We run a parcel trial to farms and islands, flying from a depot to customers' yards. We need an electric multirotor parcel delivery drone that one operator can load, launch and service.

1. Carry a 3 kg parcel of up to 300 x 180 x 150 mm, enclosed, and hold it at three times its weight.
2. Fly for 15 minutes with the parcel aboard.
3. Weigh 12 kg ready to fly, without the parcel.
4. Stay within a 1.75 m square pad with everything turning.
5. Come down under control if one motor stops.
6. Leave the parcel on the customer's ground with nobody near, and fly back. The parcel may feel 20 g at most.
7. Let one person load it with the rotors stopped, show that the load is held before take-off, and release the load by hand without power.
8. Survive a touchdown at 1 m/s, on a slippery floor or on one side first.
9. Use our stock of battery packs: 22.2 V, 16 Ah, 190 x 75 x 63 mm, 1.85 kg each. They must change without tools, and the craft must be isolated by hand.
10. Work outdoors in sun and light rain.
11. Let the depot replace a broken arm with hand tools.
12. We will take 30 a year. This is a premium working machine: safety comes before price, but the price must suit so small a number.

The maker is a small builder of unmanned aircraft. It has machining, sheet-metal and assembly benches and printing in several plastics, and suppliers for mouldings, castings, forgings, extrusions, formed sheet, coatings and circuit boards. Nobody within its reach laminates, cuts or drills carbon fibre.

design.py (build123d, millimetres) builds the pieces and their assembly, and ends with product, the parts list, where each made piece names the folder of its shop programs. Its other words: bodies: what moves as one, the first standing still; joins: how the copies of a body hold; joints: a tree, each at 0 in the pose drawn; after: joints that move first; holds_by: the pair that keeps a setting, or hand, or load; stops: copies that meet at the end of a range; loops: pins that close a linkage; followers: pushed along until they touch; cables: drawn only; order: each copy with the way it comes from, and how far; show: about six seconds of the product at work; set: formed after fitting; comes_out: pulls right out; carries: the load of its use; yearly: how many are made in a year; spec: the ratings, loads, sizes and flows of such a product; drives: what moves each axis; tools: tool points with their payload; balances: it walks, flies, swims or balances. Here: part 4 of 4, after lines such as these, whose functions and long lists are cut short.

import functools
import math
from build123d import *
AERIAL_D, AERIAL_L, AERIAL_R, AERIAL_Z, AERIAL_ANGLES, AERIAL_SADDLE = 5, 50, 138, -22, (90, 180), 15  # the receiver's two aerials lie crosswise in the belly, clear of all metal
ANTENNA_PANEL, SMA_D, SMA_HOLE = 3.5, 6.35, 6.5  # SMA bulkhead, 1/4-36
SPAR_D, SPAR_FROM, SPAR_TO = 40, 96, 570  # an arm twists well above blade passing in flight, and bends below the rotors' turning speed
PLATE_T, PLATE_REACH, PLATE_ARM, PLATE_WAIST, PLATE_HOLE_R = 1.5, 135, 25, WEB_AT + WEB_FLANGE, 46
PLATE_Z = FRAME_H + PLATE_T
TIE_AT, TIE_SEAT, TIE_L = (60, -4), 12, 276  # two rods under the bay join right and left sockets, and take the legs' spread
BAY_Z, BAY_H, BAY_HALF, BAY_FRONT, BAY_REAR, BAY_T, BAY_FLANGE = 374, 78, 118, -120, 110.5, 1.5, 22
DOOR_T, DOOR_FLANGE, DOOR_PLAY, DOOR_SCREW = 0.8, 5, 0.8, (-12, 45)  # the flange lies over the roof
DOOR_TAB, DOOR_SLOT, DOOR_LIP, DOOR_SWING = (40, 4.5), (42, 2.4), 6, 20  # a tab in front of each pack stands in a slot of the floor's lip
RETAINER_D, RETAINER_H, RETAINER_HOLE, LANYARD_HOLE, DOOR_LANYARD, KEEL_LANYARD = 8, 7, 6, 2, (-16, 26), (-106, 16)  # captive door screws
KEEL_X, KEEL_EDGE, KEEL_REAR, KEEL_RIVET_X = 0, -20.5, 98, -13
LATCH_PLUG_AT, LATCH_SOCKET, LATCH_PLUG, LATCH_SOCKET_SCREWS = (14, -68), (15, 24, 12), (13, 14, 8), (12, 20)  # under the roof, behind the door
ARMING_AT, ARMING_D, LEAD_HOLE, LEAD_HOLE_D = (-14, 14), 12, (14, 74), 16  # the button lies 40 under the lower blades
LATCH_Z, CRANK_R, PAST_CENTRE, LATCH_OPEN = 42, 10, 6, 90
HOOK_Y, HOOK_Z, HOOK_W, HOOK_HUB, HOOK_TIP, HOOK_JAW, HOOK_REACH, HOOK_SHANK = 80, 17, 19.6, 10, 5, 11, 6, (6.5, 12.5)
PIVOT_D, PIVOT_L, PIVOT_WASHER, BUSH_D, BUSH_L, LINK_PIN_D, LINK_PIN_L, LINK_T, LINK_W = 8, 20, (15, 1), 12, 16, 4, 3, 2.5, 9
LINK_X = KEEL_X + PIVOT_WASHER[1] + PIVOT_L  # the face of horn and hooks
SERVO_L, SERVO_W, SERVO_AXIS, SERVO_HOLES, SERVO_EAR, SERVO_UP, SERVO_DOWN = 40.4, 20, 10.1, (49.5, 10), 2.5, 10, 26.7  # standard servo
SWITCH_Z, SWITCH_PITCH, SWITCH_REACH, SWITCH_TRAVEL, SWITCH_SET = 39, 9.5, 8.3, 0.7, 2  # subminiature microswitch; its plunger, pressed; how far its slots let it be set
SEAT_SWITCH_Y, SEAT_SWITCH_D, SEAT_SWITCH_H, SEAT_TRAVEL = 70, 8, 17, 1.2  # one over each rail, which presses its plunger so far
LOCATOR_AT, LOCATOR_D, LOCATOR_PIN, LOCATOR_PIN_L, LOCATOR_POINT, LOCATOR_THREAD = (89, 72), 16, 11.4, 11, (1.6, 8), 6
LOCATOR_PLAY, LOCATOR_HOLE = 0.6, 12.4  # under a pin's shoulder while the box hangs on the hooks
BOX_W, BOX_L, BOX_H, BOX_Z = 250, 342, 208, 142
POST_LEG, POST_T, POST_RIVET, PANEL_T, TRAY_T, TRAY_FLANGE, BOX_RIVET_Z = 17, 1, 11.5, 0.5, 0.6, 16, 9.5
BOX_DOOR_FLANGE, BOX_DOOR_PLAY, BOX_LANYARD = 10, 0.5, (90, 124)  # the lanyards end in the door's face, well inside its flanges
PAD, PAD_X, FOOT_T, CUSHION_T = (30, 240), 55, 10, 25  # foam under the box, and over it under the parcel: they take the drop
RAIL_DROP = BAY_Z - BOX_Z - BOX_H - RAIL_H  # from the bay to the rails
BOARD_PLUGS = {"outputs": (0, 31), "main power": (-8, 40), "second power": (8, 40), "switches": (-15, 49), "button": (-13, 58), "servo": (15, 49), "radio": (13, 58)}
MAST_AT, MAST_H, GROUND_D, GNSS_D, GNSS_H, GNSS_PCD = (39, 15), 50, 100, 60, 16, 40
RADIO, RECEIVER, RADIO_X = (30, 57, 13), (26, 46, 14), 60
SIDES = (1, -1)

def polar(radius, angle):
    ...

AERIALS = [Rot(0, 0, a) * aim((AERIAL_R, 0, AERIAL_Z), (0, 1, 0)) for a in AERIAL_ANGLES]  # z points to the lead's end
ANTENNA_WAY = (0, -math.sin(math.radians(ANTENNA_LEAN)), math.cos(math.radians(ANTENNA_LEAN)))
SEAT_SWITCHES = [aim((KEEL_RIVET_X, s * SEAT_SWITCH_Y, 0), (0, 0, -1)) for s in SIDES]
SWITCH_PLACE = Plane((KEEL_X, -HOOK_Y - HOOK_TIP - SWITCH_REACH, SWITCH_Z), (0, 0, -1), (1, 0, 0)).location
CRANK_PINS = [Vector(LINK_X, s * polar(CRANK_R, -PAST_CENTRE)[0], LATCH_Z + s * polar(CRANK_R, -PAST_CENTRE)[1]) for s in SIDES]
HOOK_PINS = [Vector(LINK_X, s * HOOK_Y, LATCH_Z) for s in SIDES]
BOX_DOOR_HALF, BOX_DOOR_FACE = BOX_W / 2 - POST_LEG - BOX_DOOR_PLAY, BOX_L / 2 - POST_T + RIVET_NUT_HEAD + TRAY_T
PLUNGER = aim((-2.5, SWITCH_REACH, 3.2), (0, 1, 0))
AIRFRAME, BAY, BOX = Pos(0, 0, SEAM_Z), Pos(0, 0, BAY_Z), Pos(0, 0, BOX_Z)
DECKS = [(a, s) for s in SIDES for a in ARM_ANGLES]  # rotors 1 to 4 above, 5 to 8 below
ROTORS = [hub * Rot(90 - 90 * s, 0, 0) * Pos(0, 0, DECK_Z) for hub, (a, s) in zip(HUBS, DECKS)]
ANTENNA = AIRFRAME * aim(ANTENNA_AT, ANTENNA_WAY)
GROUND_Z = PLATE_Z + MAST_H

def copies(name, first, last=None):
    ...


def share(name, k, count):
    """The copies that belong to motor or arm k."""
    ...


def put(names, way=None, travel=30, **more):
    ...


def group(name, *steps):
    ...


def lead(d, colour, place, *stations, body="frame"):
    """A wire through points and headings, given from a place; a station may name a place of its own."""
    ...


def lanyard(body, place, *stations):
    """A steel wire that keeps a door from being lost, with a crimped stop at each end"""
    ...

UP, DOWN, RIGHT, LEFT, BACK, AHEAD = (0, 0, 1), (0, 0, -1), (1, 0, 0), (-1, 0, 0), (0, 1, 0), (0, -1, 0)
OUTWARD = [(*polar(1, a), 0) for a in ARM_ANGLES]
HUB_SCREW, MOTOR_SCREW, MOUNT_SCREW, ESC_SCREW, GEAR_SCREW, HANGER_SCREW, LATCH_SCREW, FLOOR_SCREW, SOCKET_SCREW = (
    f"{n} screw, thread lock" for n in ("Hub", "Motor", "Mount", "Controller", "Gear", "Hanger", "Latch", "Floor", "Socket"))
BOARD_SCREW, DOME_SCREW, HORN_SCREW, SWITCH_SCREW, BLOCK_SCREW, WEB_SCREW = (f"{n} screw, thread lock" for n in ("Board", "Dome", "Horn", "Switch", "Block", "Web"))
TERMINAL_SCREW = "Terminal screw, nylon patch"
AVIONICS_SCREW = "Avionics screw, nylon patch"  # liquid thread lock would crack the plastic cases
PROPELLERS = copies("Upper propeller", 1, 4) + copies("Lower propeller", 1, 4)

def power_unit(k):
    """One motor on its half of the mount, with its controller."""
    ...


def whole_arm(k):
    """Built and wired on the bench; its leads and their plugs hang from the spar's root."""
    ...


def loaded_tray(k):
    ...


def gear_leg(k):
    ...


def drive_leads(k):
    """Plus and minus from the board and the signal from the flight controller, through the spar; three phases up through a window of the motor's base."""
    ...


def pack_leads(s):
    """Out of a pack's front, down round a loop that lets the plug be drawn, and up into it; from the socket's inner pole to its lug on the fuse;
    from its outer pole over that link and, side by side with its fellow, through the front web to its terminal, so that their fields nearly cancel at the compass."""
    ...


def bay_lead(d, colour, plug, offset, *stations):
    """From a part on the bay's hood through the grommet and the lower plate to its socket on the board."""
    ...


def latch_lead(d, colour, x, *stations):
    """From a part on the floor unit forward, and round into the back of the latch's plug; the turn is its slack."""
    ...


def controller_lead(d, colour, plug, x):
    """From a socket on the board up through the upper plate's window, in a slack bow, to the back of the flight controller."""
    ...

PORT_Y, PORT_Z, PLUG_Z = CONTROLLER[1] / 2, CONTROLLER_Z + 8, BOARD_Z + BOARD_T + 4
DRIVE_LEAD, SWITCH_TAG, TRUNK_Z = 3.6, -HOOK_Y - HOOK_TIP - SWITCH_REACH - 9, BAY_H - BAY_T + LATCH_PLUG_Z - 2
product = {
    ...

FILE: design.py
    "joints": [
        *[{"name": f"rotor {k + 1}", "type": "hinge", "on": "frame", "moves": f"rotor {k + 1}", "at": list(ROTORS[k].position), "axis": [0, 0, DECKS[k][1]]} for k in range(8)],
        {"name": "latch", "type": "hinge", "on": "frame", "moves": "horn", "at": [LINK_X, 0, BAY_Z + LATCH_Z], "axis": RIGHT, "range": [0, LATCH_OPEN]},
        *[{"name": f"{end} link", "type": "hinge", "on": "horn", "moves": f"{end} link", "at": list(pin + Vector(0, 0, BAY_Z)), "axis": RIGHT} for end, pin in zip(("rear", "front"), CRANK_PINS)],
        *[{"name": f"{end} hook", "type": "hinge", "on": "frame", "moves": f"{end} hook", "at": [LINK_X - PIVOT_L / 2, s * HOOK_Y, BAY_Z + HOOK_Z], "axis": [s, 0, 0]} for end, s in zip(("rear", "front"), SIDES)],
        {"name": "lock switch", "type": "slide", "on": "frame", "moves": "plunger", "at": list((BAY * SWITCH_PLACE * PLUNGER).position), "axis": BACK, "range": [-0.2, SWITCH_TRAVEL]},
        *[{"name": f"{end} seat", "type": "slide", "on": "frame", "moves": f"{end} plunger", "at": list((BAY * place).position), "axis": DOWN, "range": [-LOCATOR_PLAY, SEAT_TRAVEL]}
          for end, place in zip(("rear", "front"), SEAT_SWITCHES)],
        {"name": "release", "type": "slide", "on": "frame", "moves": "box", "at": [*LOCATOR_AT, BAY_Z - RAIL_DROP], "axis": DOWN, "range": [0, BOX_Z - FOOT_T], "comes_out": True, "after": {"latch": LATCH_OPEN},
         "holds_by": "load"},  # the hooks carry the box; once they are open it leaves the pins and falls freely on to its feet
    ],
    "loops": [{"between": [f"{end} link", f"{end} hook"], "at": list(pin + Vector(0, 0, BAY_Z)), "axis": RIGHT} for end, pin in zip(("rear", "front"), HOOK_PINS)],
    "followers": [{"joint": "lock switch", "between": ["Switch plunger-1", "Cargo hook-2"], "toward": 1},
                  *[{"joint": f"{end} seat", "between": [f"Seat plunger-{k + 1}", f"Hanger rail-{k + 1}"], "toward": 1} for k, end in enumerate(("rear", "front"))]],
    "stops": [{"joint": "latch", "at": 0, "between": ["Latch link-1", f"{HORN_SCREW}-1"]}],

    "drives": [
        *[{"joint": f"rotor {k}", "by": [f"Motor stator-{k}", f"Motor bell-{k}"], "rated": 1.2, "peak": 2.3, "speed": 21000} for k in range(1, 9)],  # 3500 rpm; the controllers' limit of 25 A at 100 KV gives the peak. The lower axes point down: those rotors turn clockwise
        {"joint": "latch", "by": ["Latch servo-1", "Servo output-1"], "rated": 0.5, "peak": 1.5, "speed": 280},  # on 5 V
    ],
    "tools": [{"on": "Box floor-1", "at": [0, 0, BOX_Z + TRAY_T], "payload_kg": 3}],
    "carries": [{"on": ["Box floor-1"], "newtons": 30}],
    "spec": {"grams": 12000, "volts": 44.4, "watts": 2100, "run_hours": 0.25, "use": "outdoor", "rpm": 2200,
             "loads": [{"on": "Box floor-1", "newtons": 90, "way": DOWN}]},  # the parcel at three times its weight, as in a firm landing
    # Rails
    #   44.4 V, 48 A hovering: two packs (240 A), in series through the 200 A fuse > QS8 (110 A, 200 A for a minute) > press-fit terminals (250 A) > shunts (1.7 W each of 3 at the most)
    #     > a 40 A fuse and an XT60 (30 A) for each drive > two wires of 2.5 mm2 in the spar > speed controller > three phase leads > motor (25 A).
    #     Each speed controller holds its motor to 25 A, so the packs give 200 A at the most, at any voltage; after 10 s the flight controller, which reads the shunts, holds their sum to 110 A.
    #     A fault in one drive opens its own fuse only; the main fuse opens only on a short in the main leads.
    #   5.3 V, 3.5 A, main: 2 A fuse > surge stopper (100 V, passes 56 at the most) > first converter (60 V) > diode > main power lead > flight controller > satellite receiver and control receiver, on its current-limited ports
    #   5.3 V, 3.5 A, second: 2 A fuse > surge stopper > second converter > diode > second power lead > the flight controller's other inlet; either rail alone keeps it flying.
    #     Also from this rail: 2 A fuse > radio lead > telemetry radio (coaxial lead to the whip); servo lead > latch socket > latch plug > latch servo
    # Signals: flight controller > one lead in the spar to each speed controller, and one to the radio; flight controller > outputs lead > board > servo lead;
    #   lock switch, and both seat switches in series > latch plug > switches lead > board > outputs lead > controller inputs; arming button > its own plug on the board > the same; two aerials > control receiver.
    # All wires of the floor unit end in the latch plug: drawn through the door, it lets floor, keel and latch come out, and be tested, by themselves.
    # The latch works whether the rotors are armed or not. It shuts by itself when both seat switches close, and counts as locked only with these and the lock switch closed.
    # The rotors have no encoders or brakes. The arming button starts nothing: it lets the pilot arm them from the remote, after stepping back, which is refused while the latch is open.
    # The stop is the motor cut on the remote; the pack plugs, behind a door that opens by hand, isolate the craft.
    "cables": [
        *[wire for k in range(8) for wire in drive_leads(k)],
        *[wire for s in SIDES for wire in pack_leads(s)],
        controller_lead(3, "grey", "outputs", 0), controller_lead(3, "red", "main power", -7), controller_lead(3, "red", "second power", 7),
        lead(2, "red", AIRFRAME, ((*BOARD_PLUGS["radio"], PLUG_Z), UP), ((19.5, 59, 8), (0.1, 0, 1)), ((20, 58, PLATE_Z - 2), UP), ((32, 53, PLATE_Z + 9), RIGHT), ((RADIO_X - 8, RADIO[1] / 2 + 6, PLATE_Z + 7), AHEAD), ((RADIO_X - 8, RADIO[1] / 2, PLATE_Z + 7), AHEAD)),
        lead(3, "black", AIRFRAME, ((0, -GNSS_D / 2, GROUND_Z + 6), AHEAD), ((0, -PORT_Y, GROUND_Z + 6), AHEAD), ((0, -PORT_Y - 18, (GROUND_Z + 6 + PORT_Z) / 2), DOWN), ((0, -PORT_Y, PORT_Z), BACK)),
        *[lead(2.5, "grey", AIRFRAME, ((s * RADIO_X, size[1] / 2, PLATE_Z + 7), BACK), ((s * RADIO_X, PORT_Y, PLATE_Z + 9), BACK), ((s * (RADIO_X + 15) / 2, PORT_Y + 22, PORT_Z - 4), (-s, 0, 0.15)), ((s * 15, PORT_Y, PORT_Z), AHEAD))
          for s, size in zip(SIDES, (RADIO, RECEIVER))],
        lead(2.5, "brown", AIRFRAME, ((RADIO_X, -RADIO[1] / 2, PLATE_Z + 7), AHEAD), ((30, -76, PLATE_Z + 7), (-1, -1, 0)), ((3, -103, PLATE_Z + 8), (-0.3, -1, 0.2)), ((0, 0, -ANTENNA_PANEL - 9), UP, ANTENNA)),
        lead(1.2, "black", AIRFRAME, ((-RADIO_X - 9, RECEIVER[1] / 2, PLATE_Z + 7), BACK), ((-RADIO_X - 6, 92, PLATE_Z + 7), (0.1, 1, 0)), ((-50, 128, -4), (0.5, 0.6, -1)), ((0, 0, AERIAL_L / 2), DOWN, AIRFRAME * AERIALS[0])),
        lead(1.2, "black", AIRFRAME, ((-RADIO_X - 9, -RECEIVER[1] / 2, PLATE_Z + 7), AHEAD), ((-95, -40, PLATE_Z + 7), LEFT), ((-128, -42, -4), (-0.6, 0, -1)), ((0, 0, AERIAL_L / 2), DOWN, AIRFRAME * AERIALS[1])),
        *[bay_lead(2.4, colour, plug, (s * 1.6, -3), *[((LATCH_PLUG_AT[0] + s * 1.6, y, TRUNK_Z), BACK) for y in (LATCH_PLUG_AT[1] + LATCH_SOCKET[1], LEAD_HOLE[1] - 11)])
          for s, colour, plug in ((1, "orange", "servo"), (-1, "blue", "switches"))],
        bay_lead(1.8, "yellow", "button", (0, 3), ((ARMING_AT[0], BAY_REAR - 16, ARMING_AT[1]), AHEAD), ((ARMING_AT[0], 84, 24), UP), ((-12, 98, 50), (0.4, 1, 1)), ((KEEL_X, KEEL_REAR + 4.5, 58), (1, 0, 0.3)), ((12, 88, 63), (0.3, -1, 0.2))),
        latch_lead(2.4, "orange", 17.5, ((KEEL_X - SERVO_DOWN + 4, SERVO_AXIS, LATCH_Z), BACK), ((-20, 28, 52), UP), ((-17, 14, 62), AHEAD), ((-12, -42, 56), (0.4, -1, -0.1)), ((KEEL_X, -57, 55), (1, -0.9, 0)), ((15, -80, 54), (0.3, -1, 0))),
        *[lead(1.2, "white", BAY, ((KEEL_X + 3.2, SWITCH_TAG, SWITCH_Z + z), AHEAD), ((6 + s, SWITCH_TAG - 9 - s, 56), UP), ((10 + s, SWITCH_TAG + 2, TRUNK_Z + 2), BACK), ((10 + s, LATCH_PLUG_AT[1] - LATCH_PLUG[1], TRUNK_Z + 2), BACK))
          for s, z in ((1, -0.8), (-1, 8))],
        latch_lead(1.2, "blue", 13, ((KEEL_RIVET_X, -SEAT_SWITCH_Y - 2, SEAT_SWITCH_H), UP), ((KEEL_RIVET_X + 1, -66, 44), (0.2, 0.4, 1)), ((KEEL_X, -62, 53), (1, -0.1, 0.2)), ((11, -80, 54), (0.2, -1, 0))),
        lead(1.2, "blue", BAY, ((KEEL_RIVET_X + 2, 2 - SEAT_SWITCH_Y, SEAT_SWITCH_H), UP), *[((KEEL_X - 5, y, 26), BACK) for y in (-56, 56)], ((KEEL_RIVET_X + 2, SEAT_SWITCH_Y - 2, SEAT_SWITCH_H), DOWN)),
        latch_lead(1.2, "blue", 15, ((KEEL_RIVET_X, SEAT_SWITCH_Y + 2, SEAT_SWITCH_H), UP), ((-10, 58, 28), AHEAD), ((-10, -42, 28), AHEAD), ((-10, -54, 40), UP), ((KEEL_X, -59, 50), (1, -0.5, 0.3)), ((13, -80, 52), (0.2, -1, 0.05))),
        lanyard("frame", BAY, ((DOOR_LANYARD[0], BAY_FRONT - DOOR_T, DOOR_LANYARD[1]), BACK), ((-19, -84, 20), DOWN), ((-14, -100, 12), AHEAD), ((KEEL_X, *KEEL_LANYARD), RIGHT)),
        *[lanyard("box", BOX, ((s * (BOX_W / 2 - POST_RIVET), BOX_L / 2, BOX_H / 2), AHEAD), ((s * 114, 152, 88), DOWN), ((s * 104, 150, 40), (-s, 0, 0)), ((s * 92, 152, 88), UP),
                  ((s * BOX_LANYARD[0], BOX_DOOR_FACE - 8, BOX_LANYARD[1]), BACK), ((s * BOX_LANYARD[0], BOX_DOOR_FACE, BOX_LANYARD[1]), BACK)) for s in SIDES],
    ],
    "order": [
        *[group(f"web {k}", put(f"Frame web-{k}"), put(share("Web nut", k, 3), DOWN, 10)) for k in range(1, 5)],
        put("Lower plate-1"), put([f"@web {k}" for k in range(1, 5)], UP, 60), put(copies("Web rivet", 1, 12), DOWN, 10), put("Web grommet-1", AHEAD),
        put(copies("Bay hanger", 1, 2), DOWN), put(copies(HANGER_SCREW, 1, 2), UP, 60),
        put(copies("Board post", 1, 4) + ["Grommet-2", "Main fuse-1"], UP, 60), put(copies(BOARD_SCREW, 1, 4) + copies(BOARD_SCREW, 9, 10), DOWN),
        group("board", put("Distribution board-1"), put(copies("Drive connector", 1, 8) + copies("Battery terminal", 1, 2), UP)),
        put("@board", UP, 50), put(copies(BOARD_SCREW, 5, 8), UP, 50), put(copies("Terminal lug", 1, 2), UP, 40), put(copies(TERMINAL_SCREW, 1, 2), UP, 40),
        *[power_unit(k) for k in range(1, 9)], *[whole_arm(k) for k in range(1, 5)],
        *[put(f"@arm {k}", OUTWARD[k - 1], PLATE_REACH - SPAR_FROM + 10) for k in range(1, 5)], put(copies(BLOCK_SCREW, 1, 10) + copies("Corner hanger", 1, 6), DOWN),
        group("tray", put("Controller tray-1"), put("Flight controller-1", UP), put(copies(AVIONICS_SCREW, 1, 4), DOWN)),
        group("upper deck", put("Upper plate-1"), put(copies("Damper", 1, 4) + copies("Mast post", 1, 4), UP), put(copies(AVIONICS_SCREW, 5, 8), DOWN)),
        put("@upper deck", UP), put(copies(BLOCK_SCREW, 11, 26) + copies(WEB_SCREW, 1, 12), UP),
        group("belly", put("Hull belly-1"), put(copies("Receiver aerial", 1, 2), UP)), put("@belly", DOWN, 60), put(copies("Shell screw", 25, 26), UP, 60),

        group("hood", put("Bay hood-1"), put(copies("Clinch nut", 1, 3) + copies("Clinch nut", 10, 12), LEFT, 10), put(copies("Clinch nut", 4, 9), RIGHT, 10),
              put(copies("Pack socket", 1, 2) + ["Grommet-1"], UP), put(copies(SOCKET_SCREW, 1, 4), DOWN), put("Latch socket-1", DOWN, 90), put(copies(SOCKET_SCREW, 5, 6), UP), put("Arming button-1", BACK), put("Button nut-1", AHEAD)),
        put("@hood", DOWN, 50), put(copies(HANGER_SCREW, 3, 8), DOWN, 90),
        group("latch", put("Keel-1"), put("Clinch nut-21", BACK, 10),
              put(["Latch servo-1", "Servo output-1"], RIGHT, 40), put(copies("Servo screw", 1, 4), RIGHT), put(copies("Servo nut", 1, 4), LEFT), put("Servo horn-1", RIGHT), put(f"{HORN_SCREW}-1", RIGHT),
              put(["Lock switch-1", "Switch plunger-1"], RIGHT), put(copies(SWITCH_SCREW, 1, 2), RIGHT), put(copies("Switch nut", 1, 2), LEFT),
              put(copies("Pivot washer", 1, 2), RIGHT), put(copies("Cargo hook", 1, 2), RIGHT), put(copies("Hook bush", 1, 2), RIGHT), put(copies("Pivot sleeve", 1, 2), RIGHT),
              put(copies("Pivot washer", 3, 4), RIGHT), put(copies("Hook pivot", 1, 2), RIGHT, 40), put(copies("Pivot nut", 1, 2), LEFT),
              put(copies("Latch link", 1, 2), RIGHT), put(copies("Link pin", 1, 4), RIGHT)),
        group("bay floor", put("Bay floor-1"), put(copies("Clinch nut", 13, 14), LEFT, 10), put(copies("Clinch nut", 15, 16), RIGHT, 10), put(copies("Clinch nut", 17, 20), AHEAD, 10),
              put(copies("Locating pin", 1, 4), DOWN), put(copies(LATCH_SCREW, 1, 4), UP), put(copies("Tray guide", 1, 2), UP), put("@latch", UP, 50), put(copies("Bay rivet", 1, 4), DOWN, 10),
              *[put([f"Seat switch-{k}", f"Seat plunger-{k}"], path=[[0, 0, 12], [-30, 0, 0]]) for k in (1, 2)], put(copies("Seat switch nut", 1, 2), DOWN)),
        put("@bay floor", path=[[0, -25, 0], [0, 0, -80]]), put(copies(HANGER_SCREW, 9, 10), DOWN, 90), put("Latch plug-1", AHEAD, 70),
        put(copies(FLOOR_SCREW, 1, 2), RIGHT, 10), put(copies(FLOOR_SCREW, 3, 4), LEFT, 10), put(copies(FLOOR_SCREW, 5, 8), BACK, 10),

        put("@tray", UP, 60), put(["Telemetry radio-1", "Control receiver-1"], UP),
        group("mast head", put("Ground plate-1"), put("Satellite receiver-1", UP), put(copies(AVIONICS_SCREW, 13, 15), DOWN)),
        put("@mast head", UP), put(copies(AVIONICS_SCREW, 9, 12), UP),
        group("hull top", put("Hull top-1"), put("Dome rim-1", UP), put(copies("Dome insert", 1, 4), UP), put("Dome gasket-1", UP),
              put("Antenna socket-1", [-v for v in ANTENNA_WAY], 20), put("Antenna nut-1", ANTENNA_WAY, 15)),
        put("@hull top", UP, 100), put(copies("Shell screw", 1, 8), DOWN, 50), put("Dome-1", UP, 50), put(copies("Dome washer", 1, 4), UP), put(copies(DOME_SCREW, 1, 4), UP),
        put(["Antenna plug-1", "Antenna whip-1"], ANTENNA_WAY, 15),

        *[gear_leg(k) for k in range(1, 5)],
        group("right gear", put("Skid-1"), put("@leg 1", BACK, 40), put("@leg 4", AHEAD, 40)), group("left gear", put("Skid-2"), put("@leg 2", BACK, 40), put("@leg 3", AHEAD, 40)),
        put("@right gear", RIGHT, 20), put("@left gear", LEFT, 20),  # skid and tenon close each side to a frame, which sets every joint; its glue cures on the bay
        *[put(share(name, 1, 3) + share(name, 4, 3), RIGHT) for name in ("Gear washer", GEAR_SCREW)], *[put(copies(name, 4, 9), LEFT) for name in ("Gear washer", GEAR_SCREW)],
        put(copies("Tie rod", 1, 2), RIGHT, TIE_L + 30), *[put(copies(name, k, k + 1), way) for k, way in ((1, RIGHT), (3, LEFT)) for name in ("Tie washer", "Tie nut")],

        loaded_tray(1), loaded_tray(2), put(["@pack 1", "@pack 2"], AHEAD, 240), put(copies("Pack plug", 1, 2), path=[[0, 0, -12], [0, -40, 0]]),
        group("door", put("Bay door-1"), put("Screw retainer-1", AHEAD)),
        put("@door", turn={"at": [0, BAY_FRONT - DOOR_T, BAY_Z + BAY_T], "axis": RIGHT, "angle": DOOR_SWING}, path=[[0, *polar(8, 90 + DOOR_SWING)], [0, -30, 0]]), put("Thumb screw-1", AHEAD),
        put(PROPELLERS[:4], UP), put(PROPELLERS[4:], DOWN), put(copies("Hub plate", 1, 4), UP), put(copies("Hub plate", 5, 8), DOWN), put(copies(HUB_SCREW, 1, 16), UP), put(copies(HUB_SCREW, 17, 32), DOWN),

        group("box lid", put("Box lid-1"), put(copies("Hanger rail", 1, 2), UP), put(copies("Rail rivet", 1, 12), DOWN, 10), put("Rivet nut-2", BACK, 10)),
        group("box door", put("Box door-1"), put(copies("Screw retainer", 2, 3), BACK)),
        group("box", put("Box floor-1"), put("Rivet nut-1", BACK, 10), put(copies("Box foot", 1, 2), DOWN), put(copies("Parcel cushion", 1, 2), UP), put("Box side-1", RIGHT), put("Box side-2", LEFT), put("Box front-1", AHEAD),
              *[put(f"Box post-{k + 1}", OUTWARD[k]) for k in range(4)], put("@box lid", UP),
              put(copies("Post rivet", 1, 2) + copies("Post rivet", 7, 8) + ["Panel rivet-1", "Panel rivet-4"], RIGHT, 10), put(copies("Post rivet", 3, 6) + copies("Panel rivet", 2, 3), LEFT, 10),
              put(copies("Post rivet", 9, 12) + copies("Panel rivet", 5, 6), AHEAD, 10), put(copies("Short rivet", 1, 4), BACK, 10), put("@box door", BACK), put(copies("Thumb screw", 2, 3), BACK)),
        put("@box", DOWN, 40, after={"latch": LATCH_OPEN}),  # lifted on to the pins with the hooks open and the rotors off; the seat switches then have the servo close them
    ],
    "show": [
        {"move": {f"rotor {k}": 1260 for k in range(1, 9)}, "seconds": 2.5, "steady": True},
        {"move": {**{f"rotor {k}": 1890 for k in range(1, 9)}, "latch": LATCH_OPEN}, "seconds": 1.25, "steady": True},
        {"move": {**{f"rotor {k}": 2016 for k in range(1, 9)}, "release": BOX_Z - FOOT_T}, "seconds": 0.25, "steady": True},
        {"move": {f"rotor {k}": 3024 for k in range(1, 9)}, "seconds": 2, "steady": True},
    ],
}
